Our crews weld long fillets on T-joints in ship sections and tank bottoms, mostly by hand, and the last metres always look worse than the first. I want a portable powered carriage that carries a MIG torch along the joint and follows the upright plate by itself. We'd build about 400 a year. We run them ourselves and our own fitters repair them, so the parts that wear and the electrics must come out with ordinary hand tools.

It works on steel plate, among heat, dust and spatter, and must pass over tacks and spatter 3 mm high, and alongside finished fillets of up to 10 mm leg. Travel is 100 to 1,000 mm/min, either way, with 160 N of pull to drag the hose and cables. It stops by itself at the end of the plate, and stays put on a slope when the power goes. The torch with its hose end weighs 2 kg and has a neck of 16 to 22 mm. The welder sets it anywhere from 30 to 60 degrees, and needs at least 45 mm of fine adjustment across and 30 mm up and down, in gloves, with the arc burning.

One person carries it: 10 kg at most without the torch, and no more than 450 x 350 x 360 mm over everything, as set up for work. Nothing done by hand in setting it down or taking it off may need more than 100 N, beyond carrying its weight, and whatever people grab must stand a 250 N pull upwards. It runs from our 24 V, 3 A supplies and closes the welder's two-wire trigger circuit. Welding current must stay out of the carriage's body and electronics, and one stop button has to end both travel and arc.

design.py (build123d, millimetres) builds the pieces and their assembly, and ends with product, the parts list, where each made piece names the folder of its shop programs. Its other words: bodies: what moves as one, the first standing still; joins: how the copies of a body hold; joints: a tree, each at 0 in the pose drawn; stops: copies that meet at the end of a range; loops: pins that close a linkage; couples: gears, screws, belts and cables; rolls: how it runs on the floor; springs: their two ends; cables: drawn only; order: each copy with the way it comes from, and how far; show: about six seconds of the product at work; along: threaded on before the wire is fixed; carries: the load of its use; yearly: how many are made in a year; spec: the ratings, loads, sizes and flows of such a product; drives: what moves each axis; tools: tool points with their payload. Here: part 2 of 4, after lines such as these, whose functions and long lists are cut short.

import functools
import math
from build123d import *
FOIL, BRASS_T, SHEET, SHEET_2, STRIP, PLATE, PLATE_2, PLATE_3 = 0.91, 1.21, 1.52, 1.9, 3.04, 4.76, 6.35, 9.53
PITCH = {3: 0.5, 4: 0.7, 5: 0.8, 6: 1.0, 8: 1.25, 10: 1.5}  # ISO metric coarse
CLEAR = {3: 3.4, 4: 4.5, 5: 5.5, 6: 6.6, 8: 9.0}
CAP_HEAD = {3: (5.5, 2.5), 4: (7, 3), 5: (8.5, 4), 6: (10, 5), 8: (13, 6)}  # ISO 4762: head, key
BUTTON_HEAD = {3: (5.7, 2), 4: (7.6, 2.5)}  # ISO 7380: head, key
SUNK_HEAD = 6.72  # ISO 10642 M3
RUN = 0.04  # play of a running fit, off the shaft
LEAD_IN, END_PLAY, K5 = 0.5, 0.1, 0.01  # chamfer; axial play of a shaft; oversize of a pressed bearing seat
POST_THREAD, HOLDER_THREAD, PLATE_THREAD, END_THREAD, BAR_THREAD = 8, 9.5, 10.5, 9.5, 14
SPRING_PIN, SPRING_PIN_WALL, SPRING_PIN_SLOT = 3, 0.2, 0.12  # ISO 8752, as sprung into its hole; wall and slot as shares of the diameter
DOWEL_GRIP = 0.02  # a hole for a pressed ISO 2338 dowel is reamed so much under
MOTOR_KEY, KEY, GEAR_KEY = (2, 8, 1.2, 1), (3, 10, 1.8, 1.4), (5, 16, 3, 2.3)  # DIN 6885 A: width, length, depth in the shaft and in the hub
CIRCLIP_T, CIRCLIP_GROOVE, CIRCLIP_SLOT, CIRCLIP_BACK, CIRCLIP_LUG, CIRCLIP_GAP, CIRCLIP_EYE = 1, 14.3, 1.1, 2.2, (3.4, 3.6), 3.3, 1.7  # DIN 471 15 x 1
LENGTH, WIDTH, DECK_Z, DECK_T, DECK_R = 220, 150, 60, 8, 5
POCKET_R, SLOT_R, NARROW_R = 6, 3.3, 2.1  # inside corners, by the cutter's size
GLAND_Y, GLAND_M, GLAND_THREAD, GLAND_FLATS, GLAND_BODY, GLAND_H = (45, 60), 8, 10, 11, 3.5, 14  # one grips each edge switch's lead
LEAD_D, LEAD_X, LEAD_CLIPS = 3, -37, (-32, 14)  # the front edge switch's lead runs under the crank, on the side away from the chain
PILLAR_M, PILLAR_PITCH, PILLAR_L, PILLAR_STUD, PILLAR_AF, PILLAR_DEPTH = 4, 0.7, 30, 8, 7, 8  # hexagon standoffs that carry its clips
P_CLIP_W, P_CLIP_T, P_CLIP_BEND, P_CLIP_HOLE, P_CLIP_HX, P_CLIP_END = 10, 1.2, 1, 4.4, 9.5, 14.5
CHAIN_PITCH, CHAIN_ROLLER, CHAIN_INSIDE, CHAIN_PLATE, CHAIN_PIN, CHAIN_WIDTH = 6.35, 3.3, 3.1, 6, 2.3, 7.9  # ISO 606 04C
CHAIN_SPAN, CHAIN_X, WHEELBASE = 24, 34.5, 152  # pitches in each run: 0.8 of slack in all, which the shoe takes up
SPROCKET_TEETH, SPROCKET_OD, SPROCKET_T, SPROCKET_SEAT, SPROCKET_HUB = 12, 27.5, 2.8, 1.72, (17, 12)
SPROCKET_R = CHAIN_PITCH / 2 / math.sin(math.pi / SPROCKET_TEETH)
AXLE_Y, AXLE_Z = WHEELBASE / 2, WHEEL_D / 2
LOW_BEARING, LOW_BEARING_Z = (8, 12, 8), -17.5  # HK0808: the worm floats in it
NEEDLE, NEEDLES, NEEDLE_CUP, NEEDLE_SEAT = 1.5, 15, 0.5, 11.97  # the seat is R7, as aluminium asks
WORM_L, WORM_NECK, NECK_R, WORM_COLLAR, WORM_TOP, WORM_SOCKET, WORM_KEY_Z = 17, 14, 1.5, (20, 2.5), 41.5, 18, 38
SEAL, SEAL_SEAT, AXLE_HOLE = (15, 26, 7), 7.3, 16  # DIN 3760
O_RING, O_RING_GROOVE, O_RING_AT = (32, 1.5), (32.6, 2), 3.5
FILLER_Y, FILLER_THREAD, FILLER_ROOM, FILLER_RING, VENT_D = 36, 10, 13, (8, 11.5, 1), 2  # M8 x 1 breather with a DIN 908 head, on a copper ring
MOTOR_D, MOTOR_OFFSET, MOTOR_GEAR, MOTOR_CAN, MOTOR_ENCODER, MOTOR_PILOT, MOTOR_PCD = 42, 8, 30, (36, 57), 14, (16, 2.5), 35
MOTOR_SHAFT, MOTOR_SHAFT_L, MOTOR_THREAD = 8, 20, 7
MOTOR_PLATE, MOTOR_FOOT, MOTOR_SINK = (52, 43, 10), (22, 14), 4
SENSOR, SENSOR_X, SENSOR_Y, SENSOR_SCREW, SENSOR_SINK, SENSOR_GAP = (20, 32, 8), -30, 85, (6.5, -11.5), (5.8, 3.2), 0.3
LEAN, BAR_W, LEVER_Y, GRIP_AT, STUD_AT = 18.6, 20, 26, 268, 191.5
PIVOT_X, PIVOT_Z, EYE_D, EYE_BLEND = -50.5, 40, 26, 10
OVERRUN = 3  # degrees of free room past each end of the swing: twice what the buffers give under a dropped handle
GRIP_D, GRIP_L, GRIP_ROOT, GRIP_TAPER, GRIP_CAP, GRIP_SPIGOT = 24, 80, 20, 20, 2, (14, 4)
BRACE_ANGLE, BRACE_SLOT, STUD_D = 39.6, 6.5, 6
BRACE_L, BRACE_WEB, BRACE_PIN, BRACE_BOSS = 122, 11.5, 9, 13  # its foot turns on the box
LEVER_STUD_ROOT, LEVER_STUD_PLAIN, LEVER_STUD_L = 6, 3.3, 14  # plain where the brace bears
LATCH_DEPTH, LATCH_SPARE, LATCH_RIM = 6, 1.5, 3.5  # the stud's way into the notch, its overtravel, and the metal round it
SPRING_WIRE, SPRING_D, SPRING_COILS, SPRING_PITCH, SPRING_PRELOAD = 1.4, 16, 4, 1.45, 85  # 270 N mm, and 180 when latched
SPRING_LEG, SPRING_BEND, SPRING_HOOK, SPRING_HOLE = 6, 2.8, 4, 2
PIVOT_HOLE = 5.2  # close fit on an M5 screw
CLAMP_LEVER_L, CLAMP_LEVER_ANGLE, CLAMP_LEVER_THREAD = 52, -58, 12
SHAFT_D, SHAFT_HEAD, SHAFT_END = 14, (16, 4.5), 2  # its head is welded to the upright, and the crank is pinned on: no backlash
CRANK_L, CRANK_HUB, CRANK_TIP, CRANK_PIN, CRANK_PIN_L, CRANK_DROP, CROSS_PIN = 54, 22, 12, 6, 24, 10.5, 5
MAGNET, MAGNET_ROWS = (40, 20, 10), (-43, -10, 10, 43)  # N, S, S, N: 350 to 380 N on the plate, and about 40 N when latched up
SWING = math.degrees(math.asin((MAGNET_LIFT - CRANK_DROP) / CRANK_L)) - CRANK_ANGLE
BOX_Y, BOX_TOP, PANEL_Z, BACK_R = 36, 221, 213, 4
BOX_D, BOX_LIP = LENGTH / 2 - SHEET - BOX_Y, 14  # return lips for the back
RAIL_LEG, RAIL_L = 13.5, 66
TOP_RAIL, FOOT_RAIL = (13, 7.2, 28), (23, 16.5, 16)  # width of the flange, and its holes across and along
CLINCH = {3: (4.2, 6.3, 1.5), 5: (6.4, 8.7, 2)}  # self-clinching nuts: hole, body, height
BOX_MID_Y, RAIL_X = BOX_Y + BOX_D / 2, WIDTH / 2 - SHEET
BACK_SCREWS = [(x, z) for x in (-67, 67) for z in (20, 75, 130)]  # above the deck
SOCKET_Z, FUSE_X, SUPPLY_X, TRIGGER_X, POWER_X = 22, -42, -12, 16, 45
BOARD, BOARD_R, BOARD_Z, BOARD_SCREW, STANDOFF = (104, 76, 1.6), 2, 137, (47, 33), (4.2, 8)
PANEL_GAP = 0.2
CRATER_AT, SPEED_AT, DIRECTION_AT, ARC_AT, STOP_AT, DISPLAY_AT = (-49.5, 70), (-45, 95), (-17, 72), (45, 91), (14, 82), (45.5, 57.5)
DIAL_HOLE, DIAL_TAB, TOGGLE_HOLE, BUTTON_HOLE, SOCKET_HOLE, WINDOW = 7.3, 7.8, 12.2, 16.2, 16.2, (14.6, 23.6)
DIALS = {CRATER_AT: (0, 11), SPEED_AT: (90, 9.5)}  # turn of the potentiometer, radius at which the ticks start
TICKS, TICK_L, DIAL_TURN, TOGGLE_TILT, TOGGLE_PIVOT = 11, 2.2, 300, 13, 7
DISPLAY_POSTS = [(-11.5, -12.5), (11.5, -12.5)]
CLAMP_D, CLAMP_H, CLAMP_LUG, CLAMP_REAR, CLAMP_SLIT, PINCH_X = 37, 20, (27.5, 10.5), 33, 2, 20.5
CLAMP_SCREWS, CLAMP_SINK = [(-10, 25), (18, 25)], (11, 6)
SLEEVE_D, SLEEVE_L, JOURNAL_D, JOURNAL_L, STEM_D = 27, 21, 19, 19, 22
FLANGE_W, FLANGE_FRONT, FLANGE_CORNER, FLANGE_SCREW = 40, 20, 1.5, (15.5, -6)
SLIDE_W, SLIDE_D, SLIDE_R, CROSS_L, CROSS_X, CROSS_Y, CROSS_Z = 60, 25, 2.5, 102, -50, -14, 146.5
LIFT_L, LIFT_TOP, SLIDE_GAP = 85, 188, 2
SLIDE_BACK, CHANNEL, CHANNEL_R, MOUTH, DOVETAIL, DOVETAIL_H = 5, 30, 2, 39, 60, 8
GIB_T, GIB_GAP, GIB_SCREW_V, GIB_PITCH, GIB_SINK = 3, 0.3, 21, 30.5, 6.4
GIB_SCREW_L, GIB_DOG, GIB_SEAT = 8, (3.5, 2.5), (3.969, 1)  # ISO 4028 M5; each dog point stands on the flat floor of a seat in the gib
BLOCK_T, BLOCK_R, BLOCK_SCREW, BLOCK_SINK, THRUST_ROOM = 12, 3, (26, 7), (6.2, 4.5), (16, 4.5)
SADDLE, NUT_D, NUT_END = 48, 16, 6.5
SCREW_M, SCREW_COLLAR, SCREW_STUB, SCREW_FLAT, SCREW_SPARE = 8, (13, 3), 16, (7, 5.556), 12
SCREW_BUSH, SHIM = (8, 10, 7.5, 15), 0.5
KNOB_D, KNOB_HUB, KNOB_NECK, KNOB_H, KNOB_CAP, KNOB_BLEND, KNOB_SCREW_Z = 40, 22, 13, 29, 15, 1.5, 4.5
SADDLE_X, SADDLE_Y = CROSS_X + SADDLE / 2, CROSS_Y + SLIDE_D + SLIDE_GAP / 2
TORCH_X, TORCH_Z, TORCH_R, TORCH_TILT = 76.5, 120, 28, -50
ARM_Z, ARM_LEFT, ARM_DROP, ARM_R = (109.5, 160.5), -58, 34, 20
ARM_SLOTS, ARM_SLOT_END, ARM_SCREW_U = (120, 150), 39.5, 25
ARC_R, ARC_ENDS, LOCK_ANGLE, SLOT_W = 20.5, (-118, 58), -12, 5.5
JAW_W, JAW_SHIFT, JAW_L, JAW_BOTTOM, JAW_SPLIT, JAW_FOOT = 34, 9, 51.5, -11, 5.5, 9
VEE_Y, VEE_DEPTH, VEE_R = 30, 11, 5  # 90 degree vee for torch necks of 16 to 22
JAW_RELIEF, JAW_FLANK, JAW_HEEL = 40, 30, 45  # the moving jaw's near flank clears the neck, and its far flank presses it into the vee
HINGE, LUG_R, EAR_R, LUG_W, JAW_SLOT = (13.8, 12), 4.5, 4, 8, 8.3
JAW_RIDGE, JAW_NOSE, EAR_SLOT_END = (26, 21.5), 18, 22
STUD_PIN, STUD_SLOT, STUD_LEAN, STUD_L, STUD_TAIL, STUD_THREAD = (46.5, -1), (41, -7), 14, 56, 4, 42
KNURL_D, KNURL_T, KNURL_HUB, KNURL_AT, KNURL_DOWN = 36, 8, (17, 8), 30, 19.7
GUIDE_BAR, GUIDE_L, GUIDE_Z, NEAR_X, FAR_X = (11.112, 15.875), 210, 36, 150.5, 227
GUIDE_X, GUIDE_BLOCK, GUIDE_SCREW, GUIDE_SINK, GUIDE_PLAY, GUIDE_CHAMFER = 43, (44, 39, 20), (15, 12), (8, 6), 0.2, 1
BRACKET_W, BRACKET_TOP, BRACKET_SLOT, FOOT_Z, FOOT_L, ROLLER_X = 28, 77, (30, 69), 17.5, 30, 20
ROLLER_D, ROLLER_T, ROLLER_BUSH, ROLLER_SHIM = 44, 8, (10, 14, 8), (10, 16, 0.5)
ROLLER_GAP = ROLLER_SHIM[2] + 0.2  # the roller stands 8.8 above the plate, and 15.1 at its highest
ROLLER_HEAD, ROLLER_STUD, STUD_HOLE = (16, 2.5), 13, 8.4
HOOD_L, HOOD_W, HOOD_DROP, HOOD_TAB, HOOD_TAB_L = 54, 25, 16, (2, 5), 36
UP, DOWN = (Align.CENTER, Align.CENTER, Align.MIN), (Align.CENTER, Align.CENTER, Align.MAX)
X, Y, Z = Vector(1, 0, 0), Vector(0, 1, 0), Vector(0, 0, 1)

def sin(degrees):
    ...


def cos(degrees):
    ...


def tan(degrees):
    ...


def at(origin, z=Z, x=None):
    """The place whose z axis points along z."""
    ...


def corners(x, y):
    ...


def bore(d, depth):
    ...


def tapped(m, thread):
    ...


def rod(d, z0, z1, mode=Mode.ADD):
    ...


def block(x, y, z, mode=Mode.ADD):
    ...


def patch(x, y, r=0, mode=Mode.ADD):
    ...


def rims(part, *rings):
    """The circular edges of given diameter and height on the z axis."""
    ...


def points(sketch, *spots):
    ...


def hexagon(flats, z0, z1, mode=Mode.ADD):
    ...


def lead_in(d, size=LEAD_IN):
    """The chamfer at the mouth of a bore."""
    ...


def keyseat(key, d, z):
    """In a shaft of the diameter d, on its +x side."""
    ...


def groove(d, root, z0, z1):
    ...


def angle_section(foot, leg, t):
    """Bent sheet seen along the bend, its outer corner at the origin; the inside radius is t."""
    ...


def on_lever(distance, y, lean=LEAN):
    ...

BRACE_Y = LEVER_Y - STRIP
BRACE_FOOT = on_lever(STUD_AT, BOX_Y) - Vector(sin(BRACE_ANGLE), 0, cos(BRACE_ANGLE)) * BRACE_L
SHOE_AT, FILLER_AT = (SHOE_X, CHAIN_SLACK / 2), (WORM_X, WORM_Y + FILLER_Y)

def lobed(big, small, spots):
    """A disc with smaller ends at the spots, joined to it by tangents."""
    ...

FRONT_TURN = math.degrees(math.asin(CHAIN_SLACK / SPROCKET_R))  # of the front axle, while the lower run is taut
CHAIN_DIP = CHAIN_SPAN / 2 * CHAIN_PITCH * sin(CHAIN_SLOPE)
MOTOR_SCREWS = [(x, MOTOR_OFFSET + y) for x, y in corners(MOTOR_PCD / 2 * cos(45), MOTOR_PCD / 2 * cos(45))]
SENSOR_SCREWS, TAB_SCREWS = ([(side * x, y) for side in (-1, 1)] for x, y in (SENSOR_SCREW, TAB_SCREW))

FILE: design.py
def crank_blank():
    with BuildPart() as crank:
        extrude(lobed(CRANK_HUB, CRANK_TIP, [(CRANK_L, 0)]), amount=PLATE_3, dir=Z)
    return crank.part


def make_crank():
    with BuildPart() as crank:
        add(crank_blank())
        with Locations(at((0, 0, 0), -Z)):
            bore(SHAFT_D - RUN / 2, PLATE_3)
            lead_in(SHAFT_D - RUN / 2)
        with Locations(at((0, 0, PLATE_3 / 2), Y)):
            Hole(CROSS_PIN / 2)
        with Locations((CRANK_L, 0)):
            Hole((CRANK_PIN - DOWEL_GRIP) / 2)
    return crank.part


# ================================================================ handle
def make_upright():
    with BuildPart() as upright:
        with BuildSketch() as outline:
            SlotCenterPoint((GRIP_AT / 2, 0), (0, 0), BAR_W)
            Circle(EYE_D / 2)
            fillet([v for v in outline.vertices() if 0 < v.X < EYE_D / 2], EYE_BLEND)
            Circle(SHAFT_D / 2, mode=Mode.SUBTRACT)
            with Locations((STUD_AT, 0)):
                Circle(STUD_D / 2, mode=Mode.SUBTRACT)
            with Locations((GRIP_AT, 0)):
                Circle(8 / 2, mode=Mode.SUBTRACT)
        extrude(amount=PLATE_2)
    return upright.part


def make_lever_stud():
    with BuildPart() as stud:
        rod(STUD_D, -LEVER_STUD_ROOT, LEVER_STUD_L)
        chamfer(stud.edges().filter_by(GeomType.CIRCLE), 0.8)
    return stud.part


def make_grip():
    with BuildPart() as grip:
        with BuildSketch(Plane.XZ):
            Polygon((CLEAR[8] / 2, 0), (GRIP_ROOT / 2, 0), (GRIP_D / 2, GRIP_TAPER), (GRIP_D / 2, GRIP_L), (CLEAR[8] / 2, GRIP_L), align=None)
        revolve(axis=Axis.Z)
        rod(GRIP_SPIGOT[0], GRIP_L - GRIP_SPIGOT[1] - 0.5, GRIP_L, Mode.SUBTRACT)
        chamfer(rims(grip, (GRIP_D, GRIP_L)), 0.3)
    return grip.part


def make_grip_cap():
    with BuildPart() as cap:
        rod(GRIP_D, 0, GRIP_CAP)
        rod(GRIP_SPIGOT[0] - 0.1, -GRIP_SPIGOT[1], 0)
        Hole(CLEAR[8] / 2)
        chamfer(rims(cap, (GRIP_D, GRIP_CAP), (GRIP_SPIGOT[0] - 0.1, -GRIP_SPIGOT[1])), LEAD_IN)
    return cap.part


SPRING_ARM = math.hypot(SPRING_D / 2, SPRING_LEG)  # the hooks stand this far under and over the pivot
SPRING_LAG = math.degrees(math.atan2(SPRING_LEG, SPRING_D / 2))
SPRING_TURNS = SPRING_COILS + (180 - 2 * SPRING_LAG) / 360
SPRING_Z = (BOX_Y - LEVER_Y - SPRING_TURNS * SPRING_PITCH) / 2


def make_brace():
    slot_end, notch = ((on_lever(STUD_AT, BOX_Y, lean) - BRACE_FOOT).length for lean in (LEAN + OVERRUN, LEAN - SWING))
    half, floor = STUD_D / 2 + LATCH_SPARE, -LATCH_DEPTH - STUD_D / 2
    with BuildPart() as brace:
        with BuildSketch() as outline:
            SlotCenterPoint((BRACE_L / 2, 0), (0, 0), BAR_W)
            patch((notch - half - LATCH_RIM, notch + half + LATCH_RIM), (floor - LATCH_RIM, BAR_W / 4), STUD_D / 2 + LATCH_RIM)
            fillet([v for v in outline.vertices() if abs(v.Y + BAR_W / 2) < 1e-3 and 1 < v.X < BRACE_L - 1], LATCH_RIM)
            SlotCenterPoint(((BRACE_WEB + slot_end) / 2, 0), (slot_end, 0), BRACE_SLOT, mode=Mode.SUBTRACT)
            # The notch springs over the stud two degrees before the stop, and the magnet's pull draws its wall back against the stud. A thumb presses it off.
            patch((notch - half, notch + half), (floor, 0), STUD_D / 2, Mode.SUBTRACT)
            Circle(BRACE_PIN / 2 + 0.1, mode=Mode.SUBTRACT)
            with PolarLocations(SPRING_ARM, 1, BRACE_ANGLE):
                Circle(SPRING_HOLE / 2, mode=Mode.SUBTRACT)
        extrude(amount=STRIP)
    return brace.part


def make_brace_spring():
    with BuildPart() as spring:  # round the pivot's boss, hooked into box and brace; it holds the notched edge of the slot against the stud
        with BuildLine() as path:
            coils = Helix(SPRING_PITCH, SPRING_TURNS * SPRING_PITCH, SPRING_D / 2, (0, 0, SPRING_Z), lefthand=True)
            for end, side, tip in ((1, 1, BOX_Y - LEVER_Y + SPRING_HOOK), (0, -1, -SPRING_HOOK)):
                out = (coils % end) * side
                knee = coils @ end + out * SPRING_LEG
                leg = Line(coils @ end, knee - out * SPRING_BEND)
                hook = Line(knee + Z * side * SPRING_BEND, (knee.X, knee.Y, tip))
                TangentArc(leg @ 1, hook @ 0, tangent=out)
        with BuildSketch(Plane(hook @ 1)):
            Circle(SPRING_WIRE / 2)
        sweep(path=path.line)
    return spring.part


PIVOT_L = BOX_Y - BRACE_Y + 0.2


def make_brace_pivot():
    with BuildPart() as pivot:
        rod(BRACE_BOSS, 0, BOX_Y - LEVER_Y)
        rod(BRACE_PIN - RUN, 0, PIVOT_L)
        Hole(PIVOT_HOLE / 2)
        chamfer(rims(pivot, (BRACE_BOSS, 0), (BRACE_PIN - RUN, PIVOT_L)), 0.3)
    return pivot.part


# ================================================================ control box
BOX_H = BOX_TOP - DECK_Z
PANEL_SCREWS = [(x, BOX_MID_Y + y) for x, y in corners(RAIL_X - TOP_RAIL[1], TOP_RAIL[2])]
STANDOFF_HOLES = [(DISPLAY_AT[0] + x, DISPLAY_AT[1] + y) for x, y in DISPLAY_POSTS]
BOARD_HOLES = [(x, BOARD_Z - DECK_Z + z) for x, z in corners(*BOARD_SCREW)]


def make_box():
    half = WIDTH / 2
    with BuildPart() as box:
        with BuildSketch():
            patch((-half, half), (0, BOX_D), 2 * SHEET)
            patch((SHEET - half, half - SHEET), (SHEET, BOX_D - SHEET), SHEET, Mode.SUBTRACT)
            patch((BOX_LIP - half, half - BOX_LIP), (BOX_D / 2, BOX_D), mode=Mode.SUBTRACT)
        extrude(amount=BOX_H)
        block((-half, 0), (2 * SHEET, BOX_D), (PANEL_Z - DECK_Z, BOX_H), Mode.SUBTRACT)  # the operator's side ends level with the panel
        with Locations(at((BRACE_FOOT.X, 0, BRACE_FOOT.Z - DECK_Z), -Y)):
            bore(CLINCH[5][0], SHEET)
        with Locations(at((BRACE_FOOT.X, 0, BRACE_FOOT.Z - DECK_Z - SPRING_ARM), -Y)):
            bore(SPRING_HOLE, SHEET)
        with Locations(*[at((x, BOX_D, z), Y) for x, z in BACK_SCREWS]):
            bore(CLINCH[3][0], SHEET)
    return box.part


def make_box_back():
    with BuildPart() as back:
        with BuildSketch() as outline:
            patch((-WIDTH / 2, WIDTH / 2), (0, BOX_H))
            fillet(points(outline, (-WIDTH / 2, BOX_H)), BACK_R)  # the corner that stands free on the operator's side
            fillet(points(outline, (-WIDTH / 2, 0), (WIDTH / 2, 0), (WIDTH / 2, BOX_H)), 1)
            for d, spots in ((CLEAR[3], BACK_SCREWS), (STANDOFF[0], BOARD_HOLES), (TOGGLE_HOLE, [(FUSE_X, SOCKET_Z), (POWER_X, SOCKET_Z)]),
                             (SOCKET_HOLE, [(SUPPLY_X, SOCKET_Z), (TRIGGER_X, SOCKET_Z)])):
                with Locations(*spots):
                    Circle(d / 2, mode=Mode.SUBTRACT)
        extrude(amount=SHEET)
    return back.part


def box_rail(size, hole):
    flange, x, y = size
    with BuildPart() as rail:
        extrude(Plane.XZ * angle_section(flange, RAIL_LEG, SHEET_2), amount=RAIL_L / 2, both=True)
        with Locations((x, -y, SHEET_2), (x, y, SHEET_2)):
            bore(hole, SHEET_2)
    return rail.part


def make_top_rail():
    return box_rail(TOP_RAIL, CLINCH[3][0])


def make_foot_rail():
    return box_rail(FOOT_RAIL, CLEAR[5])


def dial_ticks():
    """Start and end of each tick. The dials are read from the operator's side."""
    ways = [Vector(1, 0).rotate(Axis.Z, DIAL_TURN * (k / (TICKS - 1) - 0.5)) for k in range(TICKS)]
    return [(Vector(centre) + way * r, Vector(centre) + way * (r + TICK_L)) for centre, (_, r) in DIALS.items() for way in ways]


def make_panel():
    half, front, rear = RAIL_X - PANEL_GAP, BOX_Y + SHEET + PANEL_GAP, BOX_Y + BOX_D - PANEL_GAP
    with BuildPart() as panel:
        with BuildSketch() as plan:
            patch((-half, half), (front, rear - SHEET), 2)
            patch((BOX_LIP + PANEL_GAP - WIDTH / 2, WIDTH / 2 - BOX_LIP - PANEL_GAP), (BOX_MID_Y, rear))
            tabs = [Vector(centre) + Vector(DIAL_TAB, 0).rotate(Axis.Z, turn) for centre, (turn, _) in DIALS.items()]
            for d, spots in ((CLEAR[3], PANEL_SCREWS), (DIAL_HOLE, DIALS), (3, tabs), (TOGGLE_HOLE, (DIRECTION_AT, ARC_AT)),
                             (BUTTON_HOLE, [STOP_AT]), (STANDOFF[0], STANDOFF_HOLES)):
                with Locations(*spots):
                    Circle(d / 2, mode=Mode.SUBTRACT)
            with Locations(DISPLAY_AT):
                Rectangle(*WINDOW, mode=Mode.SUBTRACT)
        extrude(amount=SHEET)
        with BuildSketch(Plane.XY.offset(SHEET)):
            for a, b in dial_ticks():
                SlotCenterPoint((a + b) / 2, b, 0.2)
        extrude(amount=-0.3, mode=Mode.SUBTRACT)
    return panel.part


def make_main_board():
    with BuildPart() as board:
        with BuildSketch():
            RectangleRounded(BOARD[0], BOARD[1], BOARD_R)
            with Locations(*corners(*BOARD_SCREW)):
                Circle(3.2 / 2, mode=Mode.SUBTRACT)
        extrude(amount=BOARD[2])
    return board.part


# ================================================================ post
PINCH_SEAT, PINCH_THREAD = 14, 16
STEM_L = CROSS_Z - SLIDE_W / 2 - DECK_Z - SLEEVE_L  # from the flange's top to the sleeve
FLANGE_Y = (-FLANGE_FRONT, CROSS_Y + SLIDE_D)
FLANGE_HOLES = [(side * FLANGE_SCREW[0], FLANGE_SCREW[1]) for side in (-1, 1)]


def post_clamp_outline():
    with BuildSketch(mode=Mode.PRIVATE) as plan:
        Circle(CLAMP_D / 2)
        patch((-CLAMP_D / 2, CLAMP_LUG[0]), (0, CLAMP_REAR))
        patch((0, CLAMP_LUG[0]), (-CLAMP_LUG[1], 0))
        fillet(points(plan, (math.sqrt((CLAMP_D / 2) ** 2 - CLAMP_LUG[1] ** 2), -CLAMP_LUG[1])), 5)  # room for the cutter
        fillet(points(plan, (CLAMP_LUG[0], -CLAMP_LUG[1]), (CLAMP_LUG[0], CLAMP_REAR), (-CLAMP_D / 2, CLAMP_REAR)), 1)
    return plan.sketch


def make_post_clamp():
    with BuildPart() as clamp:
        extrude(post_clamp_outline(), amount=CLAMP_H, dir=Z)
        Hole(SLEEVE_D / 2)
        chamfer(rims(clamp, (SLEEVE_D, CLAMP_H)), LEAD_IN)
        block((0, CLAMP_D), (-CLAMP_SLIT / 2, CLAMP_SLIT / 2), (0, CLAMP_H), Mode.SUBTRACT)
        with Locations(at((PINCH_X, -CLAMP_LUG[1], CLAMP_H / 2), -Y)):
            rod(PINCH_SEAT, 0, CLAMP_D, Mode.SUBTRACT)
            bore(CLEAR[8], CLAMP_LUG[1])
            tapped(8, CLAMP_LUG[1] + PINCH_THREAD + 0.5)
        with Locations(*[(x, y, CLAMP_H) for x, y in CLAMP_SCREWS]):
            CounterBoreHole(CLEAR[6] / 2, CLAMP_SINK[0] / 2, CLAMP_SINK[1])
    return clamp.part


def post_sleeve_blank():
    with BuildPart() as sleeve:
        rod(SLEEVE_D - RUN, 0, SLEEVE_L)
        Hole(JOURNAL_D / 2)
        chamfer(sleeve.edges().filter_by(GeomType.CIRCLE), 0.3)
    return sleeve.part


def make_post_sleeve():
    with BuildPart() as sleeve:  # keeps the welding current out of the chassis
        add(post_sleeve_blank())
        block((0, SLEEVE_D), (-CLAMP_SLIT / 2, CLAMP_SLIT / 2), (0, SLEEVE_L), Mode.SUBTRACT)
    return sleeve.part


def post_blank():
    with BuildPart() as post:
        rod(2 * (math.hypot(FLANGE_W / 2, FLANGE_FRONT) - FLANGE_CORNER), -PLATE_2, 0)
        rod(STEM_D, -STEM_L, 0)
        rod(JOURNAL_D - RUN, -STEM_L - JOURNAL_L, 0)
        chamfer(rims(post, (JOURNAL_D - RUN, -STEM_L - JOURNAL_L)), 1)
    return post.part


def make_post():
    with BuildPart() as post:
        add(post_blank())
        block((-FLANGE_W / 2, FLANGE_W / 2), (FLANGE_Y[1], FLANGE_W), (-PLATE_2, 0), Mode.SUBTRACT)
        with BuildSketch():
            patch((-FLANGE_W / 2, FLANGE_W / 2), (FLANGE_Y[0], FLANGE_W))
        extrude(amount=-STEM_L - JOURNAL_L, mode=Mode.INTERSECT)
        with Locations(*FLANGE_HOLES):
            bore(CLEAR[5], PLATE_2)
    return post.part


# ================================================================ slides: x along, y from the back to the open face, z toward the gib
WAY_V = SLIDE_D - DOVETAIL_H
END_SCREWS = [(SLIDE_D / 2 + v, u) for u, v in corners(*BLOCK_SCREW)]


def way(v):
    """Half the dovetail's width at the height v."""
    return MOUTH / 2 + (SLIDE_D - v) / tan(DOVETAIL)


def gib_screws(length):
    return [length / 2 + k * GIB_PITCH * length / CROSS_L for k in (-1, 0, 1)]


def slide_housing(length):
    with BuildPart() as housing:
        with BuildSketch(Plane.YZ):
            patch((0, SLIDE_D), (-SLIDE_W / 2, SLIDE_W / 2), SLIDE_R)
            patch((SLIDE_BACK, SLIDE_W), (-CHANNEL / 2, CHANNEL / 2), CHANNEL_R, Mode.SUBTRACT)
            Polygon((WAY_V, -way(WAY_V)), (SLIDE_D, -way(SLIDE_D)), (SLIDE_D, way(SLIDE_D)), (WAY_V, way(WAY_V)), align=None, mode=Mode.SUBTRACT)
        extrude(amount=length)
        with Locations(*[at((x, v, u), out) for x, out in ((0, -X), (length, X)) for v, u in END_SCREWS]):
            tapped(3, END_THREAD)
        with Locations(*[(x, GIB_SCREW_V, SLIDE_W / 2) for x in gib_screws(length)]):
            bore(5, SLIDE_W / 2 - MOUTH / 2)
            lead_in(5, (GIB_SINK - 5) / 2)
    return housing.part


POST_SCREWS = [(x - CROSS_X, y - CROSS_Y) for x, y in FLANGE_HOLES]
ARM_SCREWS = [(LIFT_TOP - z, u) for z in ARM_SLOTS for u in (-ARM_SCREW_U, ARM_SCREW_U)]


def make_cross_housing():
    with BuildPart() as housing:
        add(slide_housing(CROSS_L))
        with Locations(*[at((x, v, -SLIDE_W / 2), -Z) for x, v in POST_SCREWS]):
            bore(5, SLIDE_W / 2 - CHANNEL / 2 + 1)
    return housing.part


def make_lift_housing():
    with BuildPart() as housing:
        add(slide_housing(LIFT_L))
        with Locations(*[at((x, 0, u), -Y) for x, u in ARM_SCREWS]):
            tapped(5, PLATE_THREAD)
    return housing.part


GIB_SECTION = [(v, way(v) - GIB_GAP - inset) for v, inset in ((WAY_V, GIB_T), (SLIDE_D - 0.2, GIB_T), (SLIDE_D - 0.2, 0), (WAY_V, 0))]
GIB_SEAT_V = GIB_SCREW_V + (GIB_SEAT[0] - GIB_DOG[0]) / 2  # the deep wall of each seat bears on its dog point, and keeps the gib in
GIB_SEAT_U = way(GIB_SCREW_V) - GIB_GAP - GIB_SEAT[1]


def gib(length):
    with BuildPart() as strip:
        with BuildSketch(Plane.YZ.offset(0.1)):
            Polygon(*GIB_SECTION, align=None)
        extrude(amount=length - 0.2, dir=X)
        with Locations(*[(x, GIB_SEAT_V) for x in gib_screws(length)]):  # they put the push in the middle of the saddle's flank
            rod(GIB_SEAT[0], GIB_SEAT_U, SLIDE_W / 2, Mode.SUBTRACT)
    return strip.part


def make_cross_gib():
    return gib(CROSS_L)


def make_lift_gib():
    return gib(LIFT_L)


def make_end_block():
    with BuildPart() as end:
        with BuildSketch():
            RectangleRounded(SLIDE_W, SLIDE_D, BLOCK_R)
        extrude(amount=BLOCK_T)
        Hole(SCREW_BUSH[1] / 2)
        rod(THRUST_ROOM[0], 0, THRUST_ROOM[1], Mode.SUBTRACT)
        with Locations(*[(u, v, BLOCK_T) for u, v in corners(*BLOCK_SCREW)]):
            CounterBoreHole(CLEAR[3] / 2, BLOCK_SINK[0] / 2, BLOCK_SINK[1])
    return end.part


def make_end_plate():
    with BuildPart() as plate:
        with BuildSketch():
            RectangleRounded(SLIDE_W, SLIDE_D, SLIDE_R)
            with Locations(*corners(*BLOCK_SCREW)):
                Circle(CLEAR[3] / 2, mode=Mode.SUBTRACT)
        extrude(amount=SHEET_2)
    return plate.part


SADDLE_H, SADDLE_LAND = DOVETAIL_H + SLIDE_GAP / 2 - RUN, 0.8
SADDLE_NECK = way(SLIDE_D + SLIDE_GAP / 2) - RUN
SADDLE_SIDES = (-SADDLE_NECK, SADDLE_NECK - GIB_T - GIB_GAP + RUN)  # where the flanks meet the middle plane
SADDLE_FLARE = (SADDLE_H - SADDLE_LAND) / tan(DOVETAIL)


def make_saddle():
    low, high = SADDLE_SIDES
    with BuildPart() as saddle:  # two dovetails back to back, crossed
        for plane in (Plane(x_dir=-Y, z_dir=-X, origin=(0, 0, 0)), Plane(x_dir=Y, z_dir=Z, origin=(0, 0, 0))):
            with BuildSketch(plane):
                Polygon((0, low), (SADDLE_H - SADDLE_LAND, low - SADDLE_FLARE), (SADDLE_H, low - SADDLE_FLARE), (SADDLE_H, high + SADDLE_FLARE),
                        (SADDLE_H - SADDLE_LAND, high + SADDLE_FLARE), (0, high), align=None)
            extrude(amount=SADDLE / 2, both=True)
        with Locations(at((0, 0, 0), Y)):
            Hole(NUT_D / 2)
    return saddle.part


NUT_TOP = SLIDE_D / 2 + SLIDE_GAP / 2 - 0.3


def slide_nut_blank():
    with BuildPart() as nut:
        rod(NUT_D - RUN, -NUT_END, NUT_TOP)
        chamfer(nut.edges().filter_by(GeomType.CIRCLE), LEAD_IN)
    return nut.part


def make_slide_nut():
    with BuildPart() as nut:
        add(slide_nut_blank())
        with Locations(at((0, 0, 0), X)):
            Hole(SCREW_M / 2)
    return nut.part


COLLAR_TOP = THRUST_ROOM[1] - 1  # against the flange of the bush
SCREW_TOP = BLOCK_T + SHIM + SCREW_STUB
NOTCH_Z = BLOCK_T + SHIM + END_PLAY + KNOB_SCREW_Z + 2 - SCREW_FLAT[1] / 2  # the notch's outer wall keeps the knob's set screw from pulling off
SCREW_RUN_OUT = COLLAR_TOP - SCREW_COLLAR[1] - 2 * PITCH[SCREW_M]


def lead_screw_blank(length):
    with BuildPart() as screw:
        rod(SCREW_M, SCREW_SPARE - length, COLLAR_TOP)
        rod(SCREW_COLLAR[0], COLLAR_TOP - SCREW_COLLAR[1], COLLAR_TOP)
        rod(SCREW_BUSH[0] - RUN, COLLAR_TOP, SCREW_TOP)
        chamfer(rims(screw, (SCREW_M, SCREW_SPARE - length)), 1)
        chamfer(rims(screw, (SCREW_BUSH[0] - RUN, SCREW_TOP)), LEAD_IN)
    return screw.part


def lead_screw(length):
    with BuildPart() as screw:
        add(lead_screw_blank(length))
        block((SCREW_FLAT[0] - SCREW_M / 2, SCREW_M), (-SCREW_M, SCREW_M), (NOTCH_Z - SCREW_FLAT[1] / 2, NOTCH_Z + SCREW_FLAT[1] / 2), Mode.SUBTRACT)
    return screw.part


def make_cross_screw():
    return lead_screw(CROSS_L)


def make_lift_screw():
    return lead_screw(LIFT_L)


# ================================================================ torch plate, about its pivot, and clamp
def make_torch_plate():
    left, (low, high) = ARM_LEFT - TORCH_X, (z - TORCH_Z for z in ARM_Z)
    across = Vector(sin(ARM_DROP), cos(ARM_DROP)) * TORCH_R
    knees = [((side * TORCH_R - z * cos(ARM_DROP)) / sin(ARM_DROP), z) for side, z in ((-1, low), (1, high))]
    with BuildPart() as plate:
        with BuildSketch() as outline:
            Polygon((left, low), knees[0], -across, across, knees[1], (left, high), align=None)
            Circle(TORCH_R)
            fillet(points(outline, *knees), ARM_R)
            fillet(outline.vertices().group_by(Axis.X)[0], 4)
            for z in ARM_SLOTS:
                first, last = SADDLE_X - ARM_SCREW_U - TORCH_X, ARM_SLOT_END - TORCH_X
                with Locations(((first + last) / 2, z - TORCH_Z)):
                    RectangleRounded(last - first + SLOT_W, SLOT_W, 0.5, mode=Mode.SUBTRACT)
            SlotArc(Edge.make_circle(ARC_R, start_angle=ARC_ENDS[0], end_angle=ARC_ENDS[1]), SLOT_W, mode=Mode.SUBTRACT)
            Circle(PIVOT_HOLE / 2, mode=Mode.SUBTRACT)
        extrude(amount=PLATE)
    return plate.part


# The jaws are drawn with x away from the plate, y toward the knurled nut and z along the torch, from the middle of the clamp.
JAW_SCREWS = [(0, -JAW_SHIFT), (ARC_R * sin(LOCK_ANGLE - TORCH_TILT), ARC_R * cos(LOCK_ANGLE - TORCH_TILT) - JAW_SHIFT)]
JAW_TOP = HINGE[1] + LUG_R + 0.5
EAR_ROOM = ((JAW_FOOT, HINGE[0] + LUG_R + 6), (JAW_SPLIT, JAW_TOP + 4))

STUD_ROOM, JAW_WAY = (STUD_SLOT[0], JAW_L + 4), (-JAW_SLOT / 2, JAW_SLOT / 2)


def fixed_jaw_outline():
    lug, apex = HINGE[0] + LUG_R, (VEE_Y, JAW_SPLIT - VEE_DEPTH)
    with BuildSketch(mode=Mode.PRIVATE) as outline:
        Polygon((0, JAW_BOTTOM), (JAW_L, JAW_BOTTOM), (JAW_L, JAW_SPLIT), (VEE_Y + VEE_DEPTH, JAW_SPLIT), apex, (lug, apex[1] + VEE_Y - lug),
                (lug, JAW_TOP), (0, JAW_TOP), align=None)
        fillet(points(outline, apex, (lug, apex[1] + VEE_Y - lug)), VEE_R)
        fillet(points(outline, (lug, JAW_TOP)), LUG_R + 0.5)
    return outline.sketch


def make_fixed_jaw():
    with BuildPart() as jaw:
        extrude(fixed_jaw_outline(), amount=JAW_W / 2, both=True)
        with BuildSketch(Plane.XY.offset(LUG_W / 2), Plane.XY.offset(-LUG_W / 2 - JAW_W)):  # leaves the hinge lug between the ears of the moving jaw
            patch(*EAR_ROOM, SLOT_R)
        extrude(amount=JAW_W, mode=Mode.SUBTRACT)
        with BuildSketch(Plane.XZ.offset(-JAW_SPLIT)):
            patch(STUD_ROOM, JAW_WAY, SLOT_R)
        extrude(amount=JAW_SPLIT - STUD_SLOT[1], mode=Mode.SUBTRACT)
        with Locations(HINGE):
            Hole((SPRING_PIN + 0.2) / 2)
        with Locations(STUD_PIN):
            Hole(SPRING_PIN / 2)
        with Locations(at((0, *JAW_SCREWS[0]), -X)):
            tapped(5, PLATE_THREAD)
        with Locations(at((0, *JAW_SCREWS[1]), -X)):
            bore(5, JAW_FOOT)
    return jaw.part


def moving_jaw_outline():
    ear = Vector(HINGE)
    throat = ear + Vector(sin(JAW_RELIEF), -cos(JAW_RELIEF)) * EAR_R
    run = (JAW_SPLIT - throat.Y + (JAW_HEEL - throat.X) * tan(JAW_FLANK)) / (tan(JAW_RELIEF) + tan(JAW_FLANK))
    apex = (throat.X + run, throat.Y + run * tan(JAW_RELIEF))
    to_ridge = Vector(JAW_RIDGE) - ear
    shoulder = ear + to_ridge.normalized().rotate(Axis.Z, math.degrees(math.acos(EAR_R / to_ridge.length))) * EAR_R
    with BuildSketch(mode=Mode.PRIVATE) as outline:
        Polygon(throat, apex, (JAW_HEEL, JAW_SPLIT), (JAW_L - 1.5, JAW_SPLIT), (JAW_L, JAW_NOSE), JAW_RIDGE, shoulder, align=None)
        fillet(points(outline, apex), VEE_R)
        with Locations(HINGE):
            Circle(EAR_R)
    return outline.sketch


MOVING_SLOTS = ((HINGE[0] - EAR_R - 4, EAR_SLOT_END), STUD_ROOM)


def make_moving_jaw():
    with BuildPart() as jaw:
        extrude(moving_jaw_outline(), amount=JAW_W / 2, both=True)
        with BuildSketch(Plane.XZ):
            for x, r in zip(MOVING_SLOTS, (0, SLOT_R)):
                patch(x, JAW_WAY, r)
        extrude(amount=-JAW_L, mode=Mode.SUBTRACT)
        with Locations(HINGE):
            Hole(SPRING_PIN / 2)
    return jaw.part


def swing_stud_blank():
    with BuildPart() as stud:
        rod(8, -STUD_TAIL, STUD_L)
        chamfer(stud.edges().filter_by(GeomType.CIRCLE), 1)
    return stud.part


def make_swing_stud():
    with BuildPart() as stud:
        add(swing_stud_blank())
        with Locations(at((0, 0, 0), X)):
            Hole((SPRING_PIN + 0.1) / 2)
    return stud.part


def make_knurled_nut():
    top = KNURL_HUB[1] + KNURL_T
    with BuildPart() as nut:
        rod(KNURL_HUB[0], 0, KNURL_HUB[1])
        rod(KNURL_D, KNURL_HUB[1], top)  # a diamond knurl is rolled into this rim
        Hole(8 / 2)
        chamfer(rims(nut, (KNURL_HUB[0], 0), (KNURL_D, KNURL_HUB[1]), (KNURL_D, top)), 0.8)
    return nut.part


# ================================================================ guide arms
GUIDE_GROOVE = (GUIDE_BAR[1] + GUIDE_PLAY, GUIDE_BAR[0] + GUIDE_PLAY)


def make_guide_block():
    length, height, t = GUIDE_BLOCK
    with BuildPart() as guide:
        Box(length, height, t, align=UP)
        chamfer(guide.edges().filter_by(Axis.X).group_by(Axis.Z)[-1], GUIDE_CHAMFER)
        Box(length, *GUIDE_GROOVE, align=UP, mode=Mode.SUBTRACT)
        with Locations((0, 0, t)):
            Hole(6 / 2)
            with Locations(*corners(*GUIDE_SCREW)):
                CounterBoreHole(CLEAR[4] / 2, GUIDE_SINK[0] / 2, GUIDE_SINK[1])
                lead_in(GUIDE_SINK[0])
    return guide.part


def make_guide_bar():
    with BuildPart() as bar:
        block((-GUIDE_L, 0), (-GUIDE_BAR[0] / 2, GUIDE_BAR[0] / 2), (-GUIDE_BAR[1] / 2, GUIDE_BAR[1] / 2))
        with Locations(at((0, 0, 0), X)):
            tapped(6, BAR_THREAD)
    return bar.part


BRACKET_H, BRACKET_SLOT_Z = BRACKET_TOP - FOOT_Z, [z - FOOT_Z for z in BRACKET_SLOT]


def make_roller_bracket():
    with BuildPart() as bracket:
        extrude(Plane.XZ * angle_section(FOOT_L, BRACKET_H, STRIP), amount=BRACKET_W / 2, both=True)
        fillet(bracket.edges().filter_by(Axis.X).group_by(Axis.Z)[-1], 2)
        fillet(bracket.edges().filter_by(Axis.Z).group_by(Axis.X)[-1], 2)
        with BuildSketch(Plane.YZ):  # sets the roller's height
            SlotCenterPoint((0, sum(BRACKET_SLOT_Z) / 2), (0, BRACKET_SLOT_Z[1]), CLEAR[6])
        extrude(amount=STRIP, mode=Mode.SUBTRACT)
        with Locations((ROLLER_X, 0, STRIP)):
            bore(STUD_HOLE, STRIP)
    return bracket.part


def roller_hood_tabs():
    """The flat wings over the roller, and the notch for the bracket."""
    with BuildSketch(mode=Mode.PRIVATE) as tabs:
        patch((-HOOD_W / 2 - HOOD_TAB[0], HOOD_W / 2 + HOOD_TAB[1]), (-HOOD_TAB_L / 2, HOOD_TAB_L / 2), 1)
        patch((-HOOD_W, -HOOD_W / 2), (-BRACKET_W / 2 - 0.5, BRACKET_W / 2 + 0.5), mode=Mode.SUBTRACT)
    return tabs.sketch


def make_roller_hood():
    with BuildPart() as hood:
        with BuildSketch(Plane.YZ):
            patch((-HOOD_L / 2, HOOD_L / 2), (-HOOD_L, BRASS_T), 2 * BRASS_T)
            patch((BRASS_T - HOOD_L / 2, HOOD_L / 2 - BRASS_T), (-HOOD_L, 0), BRASS_T, Mode.SUBTRACT)
            patch((-HOOD_L, HOOD_L), (-HOOD_L, BRASS_T - HOOD_DROP), mode=Mode.SUBTRACT)
        extrude(amount=HOOD_W / 2, both=True)
        fillet(hood.edges().filter_by(Axis.Y).group_by(Axis.Z)[0], 2)
        extrude(roller_hood_tabs(), amount=BRASS_T, dir=Z)
        Hole(STUD_HOLE / 2)
    return hood.part


def make_roller():
    with BuildPart() as roller:
        rod(ROLLER_D, -ROLLER_T, 0)
        fillet(roller.edges().filter_by(GeomType.CIRCLE), 2)
        Hole(ROLLER_BUSH[1] / 2)
        chamfer(rims(roller, (ROLLER_BUSH[1], 0)), 0.3)
    return roller.part


PIN_L, DRIVER_SLOT = ROLLER_GAP + ROLLER_BUSH[2], (1.6, 1.3)


def roller_pin_blank():
    with BuildPart() as pin:
        rod(8, 0, ROLLER_STUD)
        rod(ROLLER_BUSH[0] - RUN, -PIN_L, 0)
        rod(ROLLER_HEAD[0], -PIN_L - ROLLER_HEAD[1], -PIN_L)
        chamfer(rims(pin, (8, ROLLER_STUD)), 1)
        chamfer(rims(pin, (ROLLER_HEAD[0], -PIN_L - ROLLER_HEAD[1])), 0.3)
    return pin.part


def make_roller_pin():
    with BuildPart() as pin:
        add(roller_pin_blank())
        with Locations((0, 0, -PIN_L - ROLLER_HEAD[1])):
            Box(2 * ROLLER_HEAD[0], *DRIVER_SLOT, align=UP, mode=Mode.SUBTRACT)
    return pin.part


# ================================================================ bought: standard parts
def shank(m, length):
    with BuildPart(mode=Mode.PRIVATE) as part:
        rod(m, -length, 0)
        chamfer(rims(part, (m, -length)), 0.12 * m)
    return part.part


def make_cap_screw(m, length):
    head, key = CAP_HEAD[m]
    with BuildPart() as screw:
        add(shank(m, length))
        rod(head, 0, m)
        chamfer(rims(screw, (head, m)), 0.09 * m)
        hexagon(key, 0.45 * m, m, Mode.SUBTRACT)
    return screw.part


def make_pinch_screw():
    with BuildPart() as screw:
        add(make_cap_screw(8, 25))
        with PolarLocations(CAP_HEAD[8][0] / 2, 36):  # the straight knurl of its head
            Box(0.35, 0.35, 6.5, rotation=(0, 0, 45), align=UP, mode=Mode.SUBTRACT)
    return screw.part


def make_button_screw(m, length):
    (head, key), height = BUTTON_HEAD[m], 0.55 * m
    with BuildPart() as screw:
        with BuildSketch(Plane.XZ):
            with BuildLine():
                Polyline((0.6 * key, height), (0, height), (0, 0), (head / 2, 0), (head / 2, 0.15 * height))
                RadiusArc((head / 2, 0.15 * height), (0.6 * key, height), -0.6 * head)
            make_face()
        revolve(axis=Axis.Z)
        add(shank(m, length))
        hexagon(key, 0.4 * height, height, Mode.SUBTRACT)
    return screw.part


def make_pan_screw(length):
    with BuildPart() as screw:  # ISO 7045 M3
        rod(5.6, 0, 2.4)
        fillet(rims(screw, (5.6, 2.4)), 1.4)
        add(shank(3, length))
        with Locations((0, 0, 2.4)):
            Box(2.7, 0.6, 1.4, align=DOWN, mode=Mode.SUBTRACT)
            Box(0.6, 2.7, 1.4, align=DOWN, mode=Mode.SUBTRACT)
    return screw.part


def make_sunk_screw(length):
    with BuildPart() as screw:  # ISO 10642 M3
        add(shank(3, length))
        Cone(1.5, SUNK_HEAD / 2, SUNK_HEAD / 2 - 1.5, align=DOWN)
        hexagon(2, -1.3, 0, Mode.SUBTRACT)
    return screw.part


def make_wafer_screw():
    with BuildPart() as screw:  # M3 x 6
        add(shank(3, 6))
        rod(6, 0, 0.8)
        chamfer(rims(screw, (6, 0.8)), 0.3)
        hexagon(1.5, -0.8, 0.8, Mode.SUBTRACT)
    return screw.part


def make_hex_screw(m, flats, head, length):
    with BuildPart() as screw:  # ISO 4017
        add(nut_blank(flats, head))
        add(shank(m, length))
    return screw.part


def make_breather_plug():
    with BuildPart() as plug:  # M8 x 1; the sintered filter in its bore is left out
        add(shank(8, 8))
        groove(8, 6.4, -1.5, 0)
        rod(12, 0, 3)
        chamfer(rims(plug, (12, 3)), 0.5)
        hexagon(4, -1, 3, Mode.SUBTRACT)
        Hole(VENT_D / 2)
    return plug.part


def make_set_screw(m, length):
    with BuildPart() as screw:
        add(shank(m, length))
        hexagon(m / 2, -0.39 * length, 0, Mode.SUBTRACT)
    return screw.part


def make_gib_screw():
    with BuildPart() as screw:  # ISO 4028 M5
        add(make_set_screw(5, GIB_SCREW_L - GIB_DOG[1]))
        rod(GIB_DOG[0], -GIB_SCREW_L, GIB_DOG[1] - GIB_SCREW_L)
    return screw.part


def make_ring(inside, outside, t):
    with BuildPart() as ring:  # washers, shims, spacers and plain bushes
        rod(outside, 0, t)
        Hole(inside / 2)
    return ring.part


def nut_blank(flats, height):
    with BuildPart(mode=Mode.PRIVATE) as blank:
        rod(flats / cos(30) + 0.02, 0, height)
        chamfer(blank.edges().filter_by(GeomType.CIRCLE), 0.07 * flats)
        hexagon(flats, 0, height, Mode.INTERSECT)
    return blank.part


def make_nut(m, flats, height):
    with BuildPart() as nut:
        add(nut_blank(flats, height))
        Hole(m / 2)
    return nut.part


def make_dome_nut():
    with BuildPart() as nut:  # DIN 1587 M8
        rod(12.3, 0, 16)
        fillet(rims(nut, (12.3, 16)), 5.9)
        add(nut_blank(13, 6.4))
        rod(8, 0, 9.6, Mode.SUBTRACT)
    return nut.part


def make_clinch_nut(m):
    hole, body, height = CLINCH[m]
    with BuildPart() as nut:
        rod(body, 0, height)
        rod(hole, -0.9, 0)
        Hole(m / 2)
    return nut.part


def make_pillar_standoff():
    up, down = (Align.CENTER, Align.CENTER, Align.MIN), (Align.CENTER, Align.CENTER, Align.MAX)
    with BuildPart() as standoff:
        Cylinder(0.59 * PILLAR_AF, PILLAR_L, align=up)
        chamfer(standoff.edges().filter_by(GeomType.CIRCLE), 0.08 * PILLAR_AF)  # turned ends, which cut the hexagon's corners
        with BuildSketch():
            RegularPolygon(PILLAR_AF / 2, 6, major_radius=False, rotation=30)
        extrude(amount=PILLAR_L, mode=Mode.INTERSECT)
        with Locations((0, 0, PILLAR_L)):
            Cylinder(PILLAR_M / 2, PILLAR_DEPTH, align=down, mode=Mode.SUBTRACT)  # female thread, at its major diameter
        Cylinder(PILLAR_M / 2 - 0.65 * PILLAR_PITCH, 1.5 * PILLAR_PITCH, align=down)  # undercut
        with Locations((0, 0, -1.5 * PILLAR_PITCH)):
            Cylinder(PILLAR_M / 2, PILLAR_STUD - 1.5 * PILLAR_PITCH, align=down)  # stud
        chamfer(standoff.edges().group_by(Axis.Z)[0], 0.6 * PILLAR_PITCH)
    return standoff.part


def make_circlip():
    inner, (wide, high) = CIRCLIP_GROOVE / 2, CIRCLIP_LUG
    across = (CIRCLIP_GAP + wide) / 2
    with BuildPart() as clip:
        with BuildSketch():
            with Locations((0, 0.2 * CIRCLIP_BACK)):
                Circle(inner + 0.8 * CIRCLIP_BACK)
            patch((-across - wide / 2, across + wide / 2), (-CIRCLIP_GROOVE, 0))
            Circle(inner + high, mode=Mode.INTERSECT)
            Circle(inner, mode=Mode.SUBTRACT)
            patch((-CIRCLIP_GAP / 2, CIRCLIP_GAP / 2), (-CIRCLIP_GROOVE, 0), mode=Mode.SUBTRACT)
            with Locations(*[(side * across, -math.sqrt((inner + high - CIRCLIP_EYE) ** 2 - across ** 2)) for side in (-1, 1)]):
                Circle(CIRCLIP_EYE / 2, mode=Mode.SUBTRACT)
        extrude(amount=CIRCLIP_T)
    return clip.part


def make_dowel(d, length):
    with BuildPart() as pin:
        rod(d, 0, length)
        chamfer(pin.edges().filter_by(GeomType.CIRCLE), 0.1 * d)
    return pin.part


def make_spring_pin(d, length):
    wall = SPRING_PIN_WALL * d
    with BuildPart() as pin:
        with Locations((0, 0, -length / 2)):
            Cylinder(d / 2, length)
            chamfer(pin.edges().filter_by(GeomType.CIRCLE), wall, wall / 2)
            Cylinder(d / 2 - wall, length, mode=Mode.SUBTRACT)
        with Locations((0, -d / 2, -length / 2)):
            Box(SPRING_PIN_SLOT * d, d, length, mode=Mode.SUBTRACT)
    return pin.part


def make_p_clip():
    r, b = LEAD_D / 2 + P_CLIP_T / 2, P_CLIP_BEND + P_CLIP_T / 2  # to the middle of the band: the loop, the upper leg's bend
    zl, zu = r + P_CLIP_T / 2, 1.5 * P_CLIP_T + 0.2
    fall = math.degrees(math.asin((zl - zu - b) / (r + b)))
    xb = (r + b) * cos(fall)
    with BuildPart() as band:
        with BuildLine(Plane.XZ) as path:
            Line((P_CLIP_END, P_CLIP_T / 2), (0, P_CLIP_T / 2))
            CenterArc((0, zl), r, -90, -270 - fall)
            CenterArc((xb, zu + b), b, 180 - fall, 90 + fall)
            Line((xb, zu), (P_CLIP_END, zu))
        with BuildSketch(Plane(origin=(P_CLIP_END, 0, P_CLIP_T / 2), x_dir=Y, z_dir=-X)):
            Rectangle(P_CLIP_W, P_CLIP_T)
        sweep(path=path.line)
        with Locations((P_CLIP_HX, 0)):
            Cylinder(P_CLIP_HOLE / 2, 10, mode=Mode.SUBTRACT)
        fillet(band.edges().filter_by(Axis.Z).group_by(Axis.X)[-1], 0.4 * P_CLIP_W)
    return band.part


def make_key(size):
    with BuildPart() as key:
        with BuildSketch():
            SlotOverall(size[1], size[0])
        extrude(amount=size[0])
    return key.part


def make_shaft_seal():
    r, h, w = SEAL[0] / 2, (SEAL[1] - SEAL[0]) / 2, SEAL[2]
    case = [(0.93, 0), (1, 0.1), (1, 0.9), (0.93, 1), (0.76, 1), (0.72, 0.95), (0.72, 0.28)]
    lip = [(0.3, 0.28), (0.25, 0.42), (0.3, 0.56), (0.36, 0.66), (0.36, 0.88), (0.3, 0.95), (0.23, 0.95), (0, 0.72), (0.2, 0.28), (0.22, 0)]
    with BuildPart() as seal:  # its open side, at +z, faces the grease
        with BuildSketch(Plane.XZ):
            Polygon(*[(r + a * h, b * w) for a, b in case], *[(r + a * w, b * w) for a, b in lip], align=None)
        revolve(axis=Axis.Z)
    return seal.part


def make_o_ring():
    with BuildPart() as ring:
        Torus(sum(O_RING) / 2, O_RING[1] / 2)
    return ring.part


def make_needle_cup():
    with BuildPart() as cup:
        Cylinder(LOW_BEARING[1] / 2, LOW_BEARING[2])
        fillet(cup.edges().filter_by(GeomType.CIRCLE), 0.8 * NEEDLE_CUP)
        Cylinder(LOW_BEARING[1] / 2 - NEEDLE_CUP, LOW_BEARING[2] - 2 * NEEDLE_CUP, mode=Mode.SUBTRACT)
        Cylinder(LOW_BEARING[0] / 2 + 0.2 * NEEDLE, LOW_BEARING[2], mode=Mode.SUBTRACT)
    return Pos(0, 0, LOW_BEARING[2] / 2) * cup.part


def make_needles():
    middle, room = (LOW_BEARING[0] + NEEDLE) / 2, LOW_BEARING[2] - 2 * NEEDLE_CUP
    with BuildPart() as needles:
        Cylinder(middle + 0.25 * NEEDLE, room - 0.2)  # cage
        Cylinder(middle - 0.2 * NEEDLE, room, mode=Mode.SUBTRACT)
        with PolarLocations(middle, NEEDLES):
            Cylinder(NEEDLE / 2 - 0.01, room - 0.4 * NEEDLE - 0.6)
    return Pos(0, 0, LOW_BEARING[2] / 2) * needles.part


def make_inner_ring(size):
    with BuildPart() as ring:
        add(make_ring(size[0], size[0] + 0.32 * (size[1] - size[0]), size[2]))
        chamfer(rims(ring, (size[0], 0), (size[0], size[2])), 0.3)
    return ring.part


def make_outer_ring(size):
    with BuildPart() as ring:
        add(make_ring(size[0] + 0.32 * (size[1] - size[0]) + 0.1, size[1], size[2]))
        chamfer(rims(ring, (size[1], 0), (size[1], size[2])), 0.3)
        for z in (0, size[2] - 0.3):  # the seals lie below the faces
            rod(size[1] - 0.32 * (size[1] - size[0]), z, z + 0.3, Mode.SUBTRACT)
    return ring.part


def make_flanged_bush(size):
    inside, seat, length, flange = size
    with BuildPart() as bush:
        rod(seat, 1 - length, 0)
        chamfer(rims(bush, (seat, 1 - length)), 0.4)
        rod(flange, 0, 1)
        Hole(inside / 2)
    return bush.part


def make_cable_gland():
    with BuildPart() as gland:  # its cap nut closes the seal on the lead
        rod(GLAND_FLATS - 1, 0, GLAND_H)
        fillet(rims(gland, (GLAND_FLATS - 1, GLAND_H)), 2)
        add(nut_blank(GLAND_FLATS, GLAND_BODY))
        with Locations((0, 0, GLAND_H / 2)):
            add(nut_blank(GLAND_FLATS, GLAND_BODY + 1))
        add(shank(GLAND_M, GLAND_THREAD))
        Hole(LEAD_D / 2)
        rod(LEAD_D + 2, -GLAND_THREAD, GLAND_H / 2, Mode.SUBTRACT)
    return gland.part


def make_magnet():
    with BuildPart() as magnet:
        Box(*MAGNET, align=UP)
        chamfer(magnet.edges().filter_by(Axis.Z), 0.5)
    return magnet.part


# ================================================================ bought: units
CHAIN_LINKS = 2 * CHAIN_SPAN + SPROCKET_TEETH


def chain_pins():
    """Round the rear sprocket from its top, along the lower run, round the front sprocket, and back under the shoe."""
    rear, front = ([Vector(y, 0) + Vector(0, SPROCKET_R).rotate(Axis.Z, start - k * 360 / SPROCKET_TEETH) for k in range(SPROCKET_TEETH // 2 + 1)]
                   for y, start in ((AXLE_Y, 0), (-AXLE_Y, 180 - FRONT_TURN)))
    run = lambda a, b, count: [a + (b - a) * k / count for k in range(count)]
    dip = Vector(SHOE_AT[1], SPROCKET_R - CHAIN_DIP)
    return rear[:-1] + run(rear[-1], front[0], CHAIN_SPAN) + front[:-1] + run(front[-1], dip, CHAIN_SPAN // 2) + run(dip, rear[0], CHAIN_SPAN // 2)


def make_chain():
    pins, plate = chain_pins(), 0.8
    links = [Location((p + q) / 2, (0, 0, math.degrees(math.atan2(q.Y - p.Y, q.X - p.X)))) for p, q in zip(pins, pins[1:] + pins[:1])]
    with BuildPart() as chain:
        with Locations(*pins):
            Cylinder(CHAIN_PIN / 2, CHAIN_WIDTH)
            Cylinder(CHAIN_ROLLER / 2, CHAIN_INSIDE)
        for places, inside in ((links[::2], CHAIN_INSIDE / 2), (links[1::2], CHAIN_INSIDE / 2 + plate + 0.1)):
            with BuildSketch(Plane.XY.offset(inside), Plane.XY.offset(-inside - plate)):
                with Locations(*places):
                    SlotCenterToCenter(CHAIN_PITCH, CHAIN_PLATE)
            extrude(amount=plate)
    return chain.part


MOTOR_L = MOTOR_GEAR + MOTOR_CAN[1] + MOTOR_ENCODER
MOTOR_KEY_Z = DECK_Z + MOTOR_PLATE[2] - AXLE_Z - WORM_KEY_Z


def make_gear_motor():
    with BuildPart() as motor:  # about its shaft, which stands off the middle
        with Locations((0, MOTOR_OFFSET)):
            rod(MOTOR_D, -MOTOR_GEAR, 0)
            rod(MOTOR_CAN[0], -MOTOR_GEAR - MOTOR_CAN[1], -MOTOR_GEAR)
            chamfer(motor.edges().filter_by(GeomType.CIRCLE).filter_by(lambda e: e.radius > MOTOR_CAN[0] / 2 + 1), 0.5)
            rod(0.9 * MOTOR_CAN[0], -MOTOR_L, -MOTOR_GEAR)  # encoder under its cap
        rod(MOTOR_PILOT[0], 0, MOTOR_PILOT[1])
        block((-7.5, 7.5), (-2.5, 2.5), (-MOTOR_L - 4.5, -MOTOR_L))  # six-way socket
        with Locations(*MOTOR_SCREWS):
            bore(3, MOTOR_THREAD)
        rod(MOTOR_SHAFT + 0.1, -MOTOR_THREAD, MOTOR_PILOT[1], Mode.SUBTRACT)
    return motor.part


def make_motor_shaft():
    with BuildPart() as shaft:
        rod(MOTOR_SHAFT, -MOTOR_THREAD, MOTOR_SHAFT_L)
        chamfer(rims(shaft, (MOTOR_SHAFT, MOTOR_SHAFT_L)), 0.4)
        keyseat(MOTOR_KEY, MOTOR_SHAFT, MOTOR_KEY_Z)
    return shaft.part


def make_edge_switch():
    with BuildPart() as switch:  # it looks down with its outer end
        with BuildSketch():
            RectangleRounded(SENSOR[0], SENSOR[1], 1.5)
        extrude(amount=SENSOR[2])
        with Locations(*[at((x, y, 0), -Z) for x, y in SENSOR_SCREWS]):
            CounterBoreHole(3.2 / 2, SENSOR_SINK[0] / 2, SENSOR_SINK[1])
    return switch.part


def make_star_knob():
    with BuildPart() as knob:
        with BuildSketch(Plane.XY.offset(KNOB_NECK)) as star:
            Circle(KNOB_D / 2)
            with PolarLocations(26.5, 5, 36):
                Circle(10.5, mode=Mode.SUBTRACT)
            fillet(star.vertices().filter_by(lambda v: abs(v.Y) > 0.01 and math.hypot(v.X, v.Y) > KNOB_D / 2 - 0.1), 4)
        extrude(amount=KNOB_H - KNOB_NECK)
        with BuildSketch(Plane.XZ):
            with BuildLine():
                rim, crown = (KNOB_D / 2 + 0.2, KNOB_H - 4.5), (KNOB_CAP / 2, KNOB_H - 0.1)
                Polyline(crown, (0, crown[1]), (0, 0), (rim[0], 0), rim)
                RadiusArc(rim, crown, -36)
            make_face()
        revolve(axis=Axis.Z, mode=Mode.INTERSECT)
        fillet([e for e in knob.edges() if e.bounding_box().min.Z > KNOB_NECK + 1 and e.bounding_box().max.Z < KNOB_H - 0.5], KNOB_BLEND)
        rod(KNOB_HUB, 0, KNOB_NECK)
        chamfer(rims(knob, (KNOB_HUB, 0)), LEAD_IN)
        rod(SCREW_BUSH[0], 0, SCREW_STUB + 1, Mode.SUBTRACT)
        rod(KNOB_CAP, KNOB_H - 2, KNOB_H, Mode.SUBTRACT)
        with Locations(at((0, 0, KNOB_SCREW_Z), X)):
            rod(4, 0, KNOB_HUB, Mode.SUBTRACT)
    return knob.part


def make_knob_cap():
    with BuildPart() as cap:
        rod(KNOB_CAP, KNOB_H - 2, KNOB_H + 0.2)
        chamfer(rims(cap, (KNOB_CAP, KNOB_H + 0.2)), 0.3)
    return cap.part


def make_clamp_lever():
    with BuildPart() as lever:
        for x, z, wide, high in ((0, 15, 11, 9), (0.35 * CLAMP_LEVER_L, 21, 8.5, 7), (CLAMP_LEVER_L, 31, 5.5, 3.5)):
            with BuildSketch(Plane((x, 0, z), x_dir=Y, z_dir=X)):
                RectangleRounded(wide, high, 1.2)
        loft()
        rod(13, 0, 4)
        with Locations((0, 0, 4)):
            Cone(8.5, 7, 19, align=UP)
        fillet(rims(lever, (14, 23)), 1.2)
        rod(8.5, 21, 23, Mode.SUBTRACT)
        rod(7, 21, 23.2)  # screw that holds the handle on its teeth
        hexagon(2.5, 21.5, 23.2, Mode.SUBTRACT)
        rod(STUD_D, 0, CLAMP_LEVER_THREAD, Mode.SUBTRACT)
    return lever.part


def make_potentiometer():
    with BuildPart() as body:
        rod(16.5, -8.5, 0)
        block((-7, 7), (-12.5, 0), (-3.3, -1.9))
        for x in (-5, 0, 5):
            block((x - 1.1, x + 1.1), (-17.5, 0), (-3.8, -3.3))
        rod(7, 0, 6)
        block((DIAL_TAB - 0.45, DIAL_TAB + 0.45), (-1.2, 1.2), (-0.5, 1.4))
        rod(6.1, -1.5, 6, Mode.SUBTRACT)
    return body.part


def make_dial_shaft():
    with BuildPart() as shaft:
        rod(6, -1.5, 15)
        block((1.5, 4), (-4, 4), (8, 15), Mode.SUBTRACT)
    return shaft.part


def make_dial_knob(top, flutes, skirt):
    foot, cap = 6.5, top - 1.8  # it stands clear of the potentiometer's nut
    with BuildPart() as knob:
        with BuildSketch(Plane.XY.offset(foot)):
            Circle(8.7)
            with PolarLocations(9.7 if skirt else 9, flutes, 180 / flutes):
                Circle(1.4 if skirt else 0.55, mode=Mode.SUBTRACT)
        extrude(amount=(top - 0.6 if skirt else cap) - foot)
        if skirt:
            with Locations((0, 0, foot)):
                Cone(skirt / 2, 8.8, 2.2, align=UP)
            rod(15.6, foot, top)
            chamfer(rims(knob, (15.6, top)), 0.5)
            rod(11, top - 0.3, top, Mode.SUBTRACT)  # inlay
        else:
            rod(16.4, cap, top)
            chamfer(rims(knob, (16.4, top)), 0.9)
        rod(6, foot, 15.3, Mode.SUBTRACT)
        block((1.5, 4), (-4, 4), (8.2, 15.4))
        block((2, 9), (-0.4, 0.4), (top - 0.6, top), Mode.SUBTRACT)  # pointer
    return knob.part
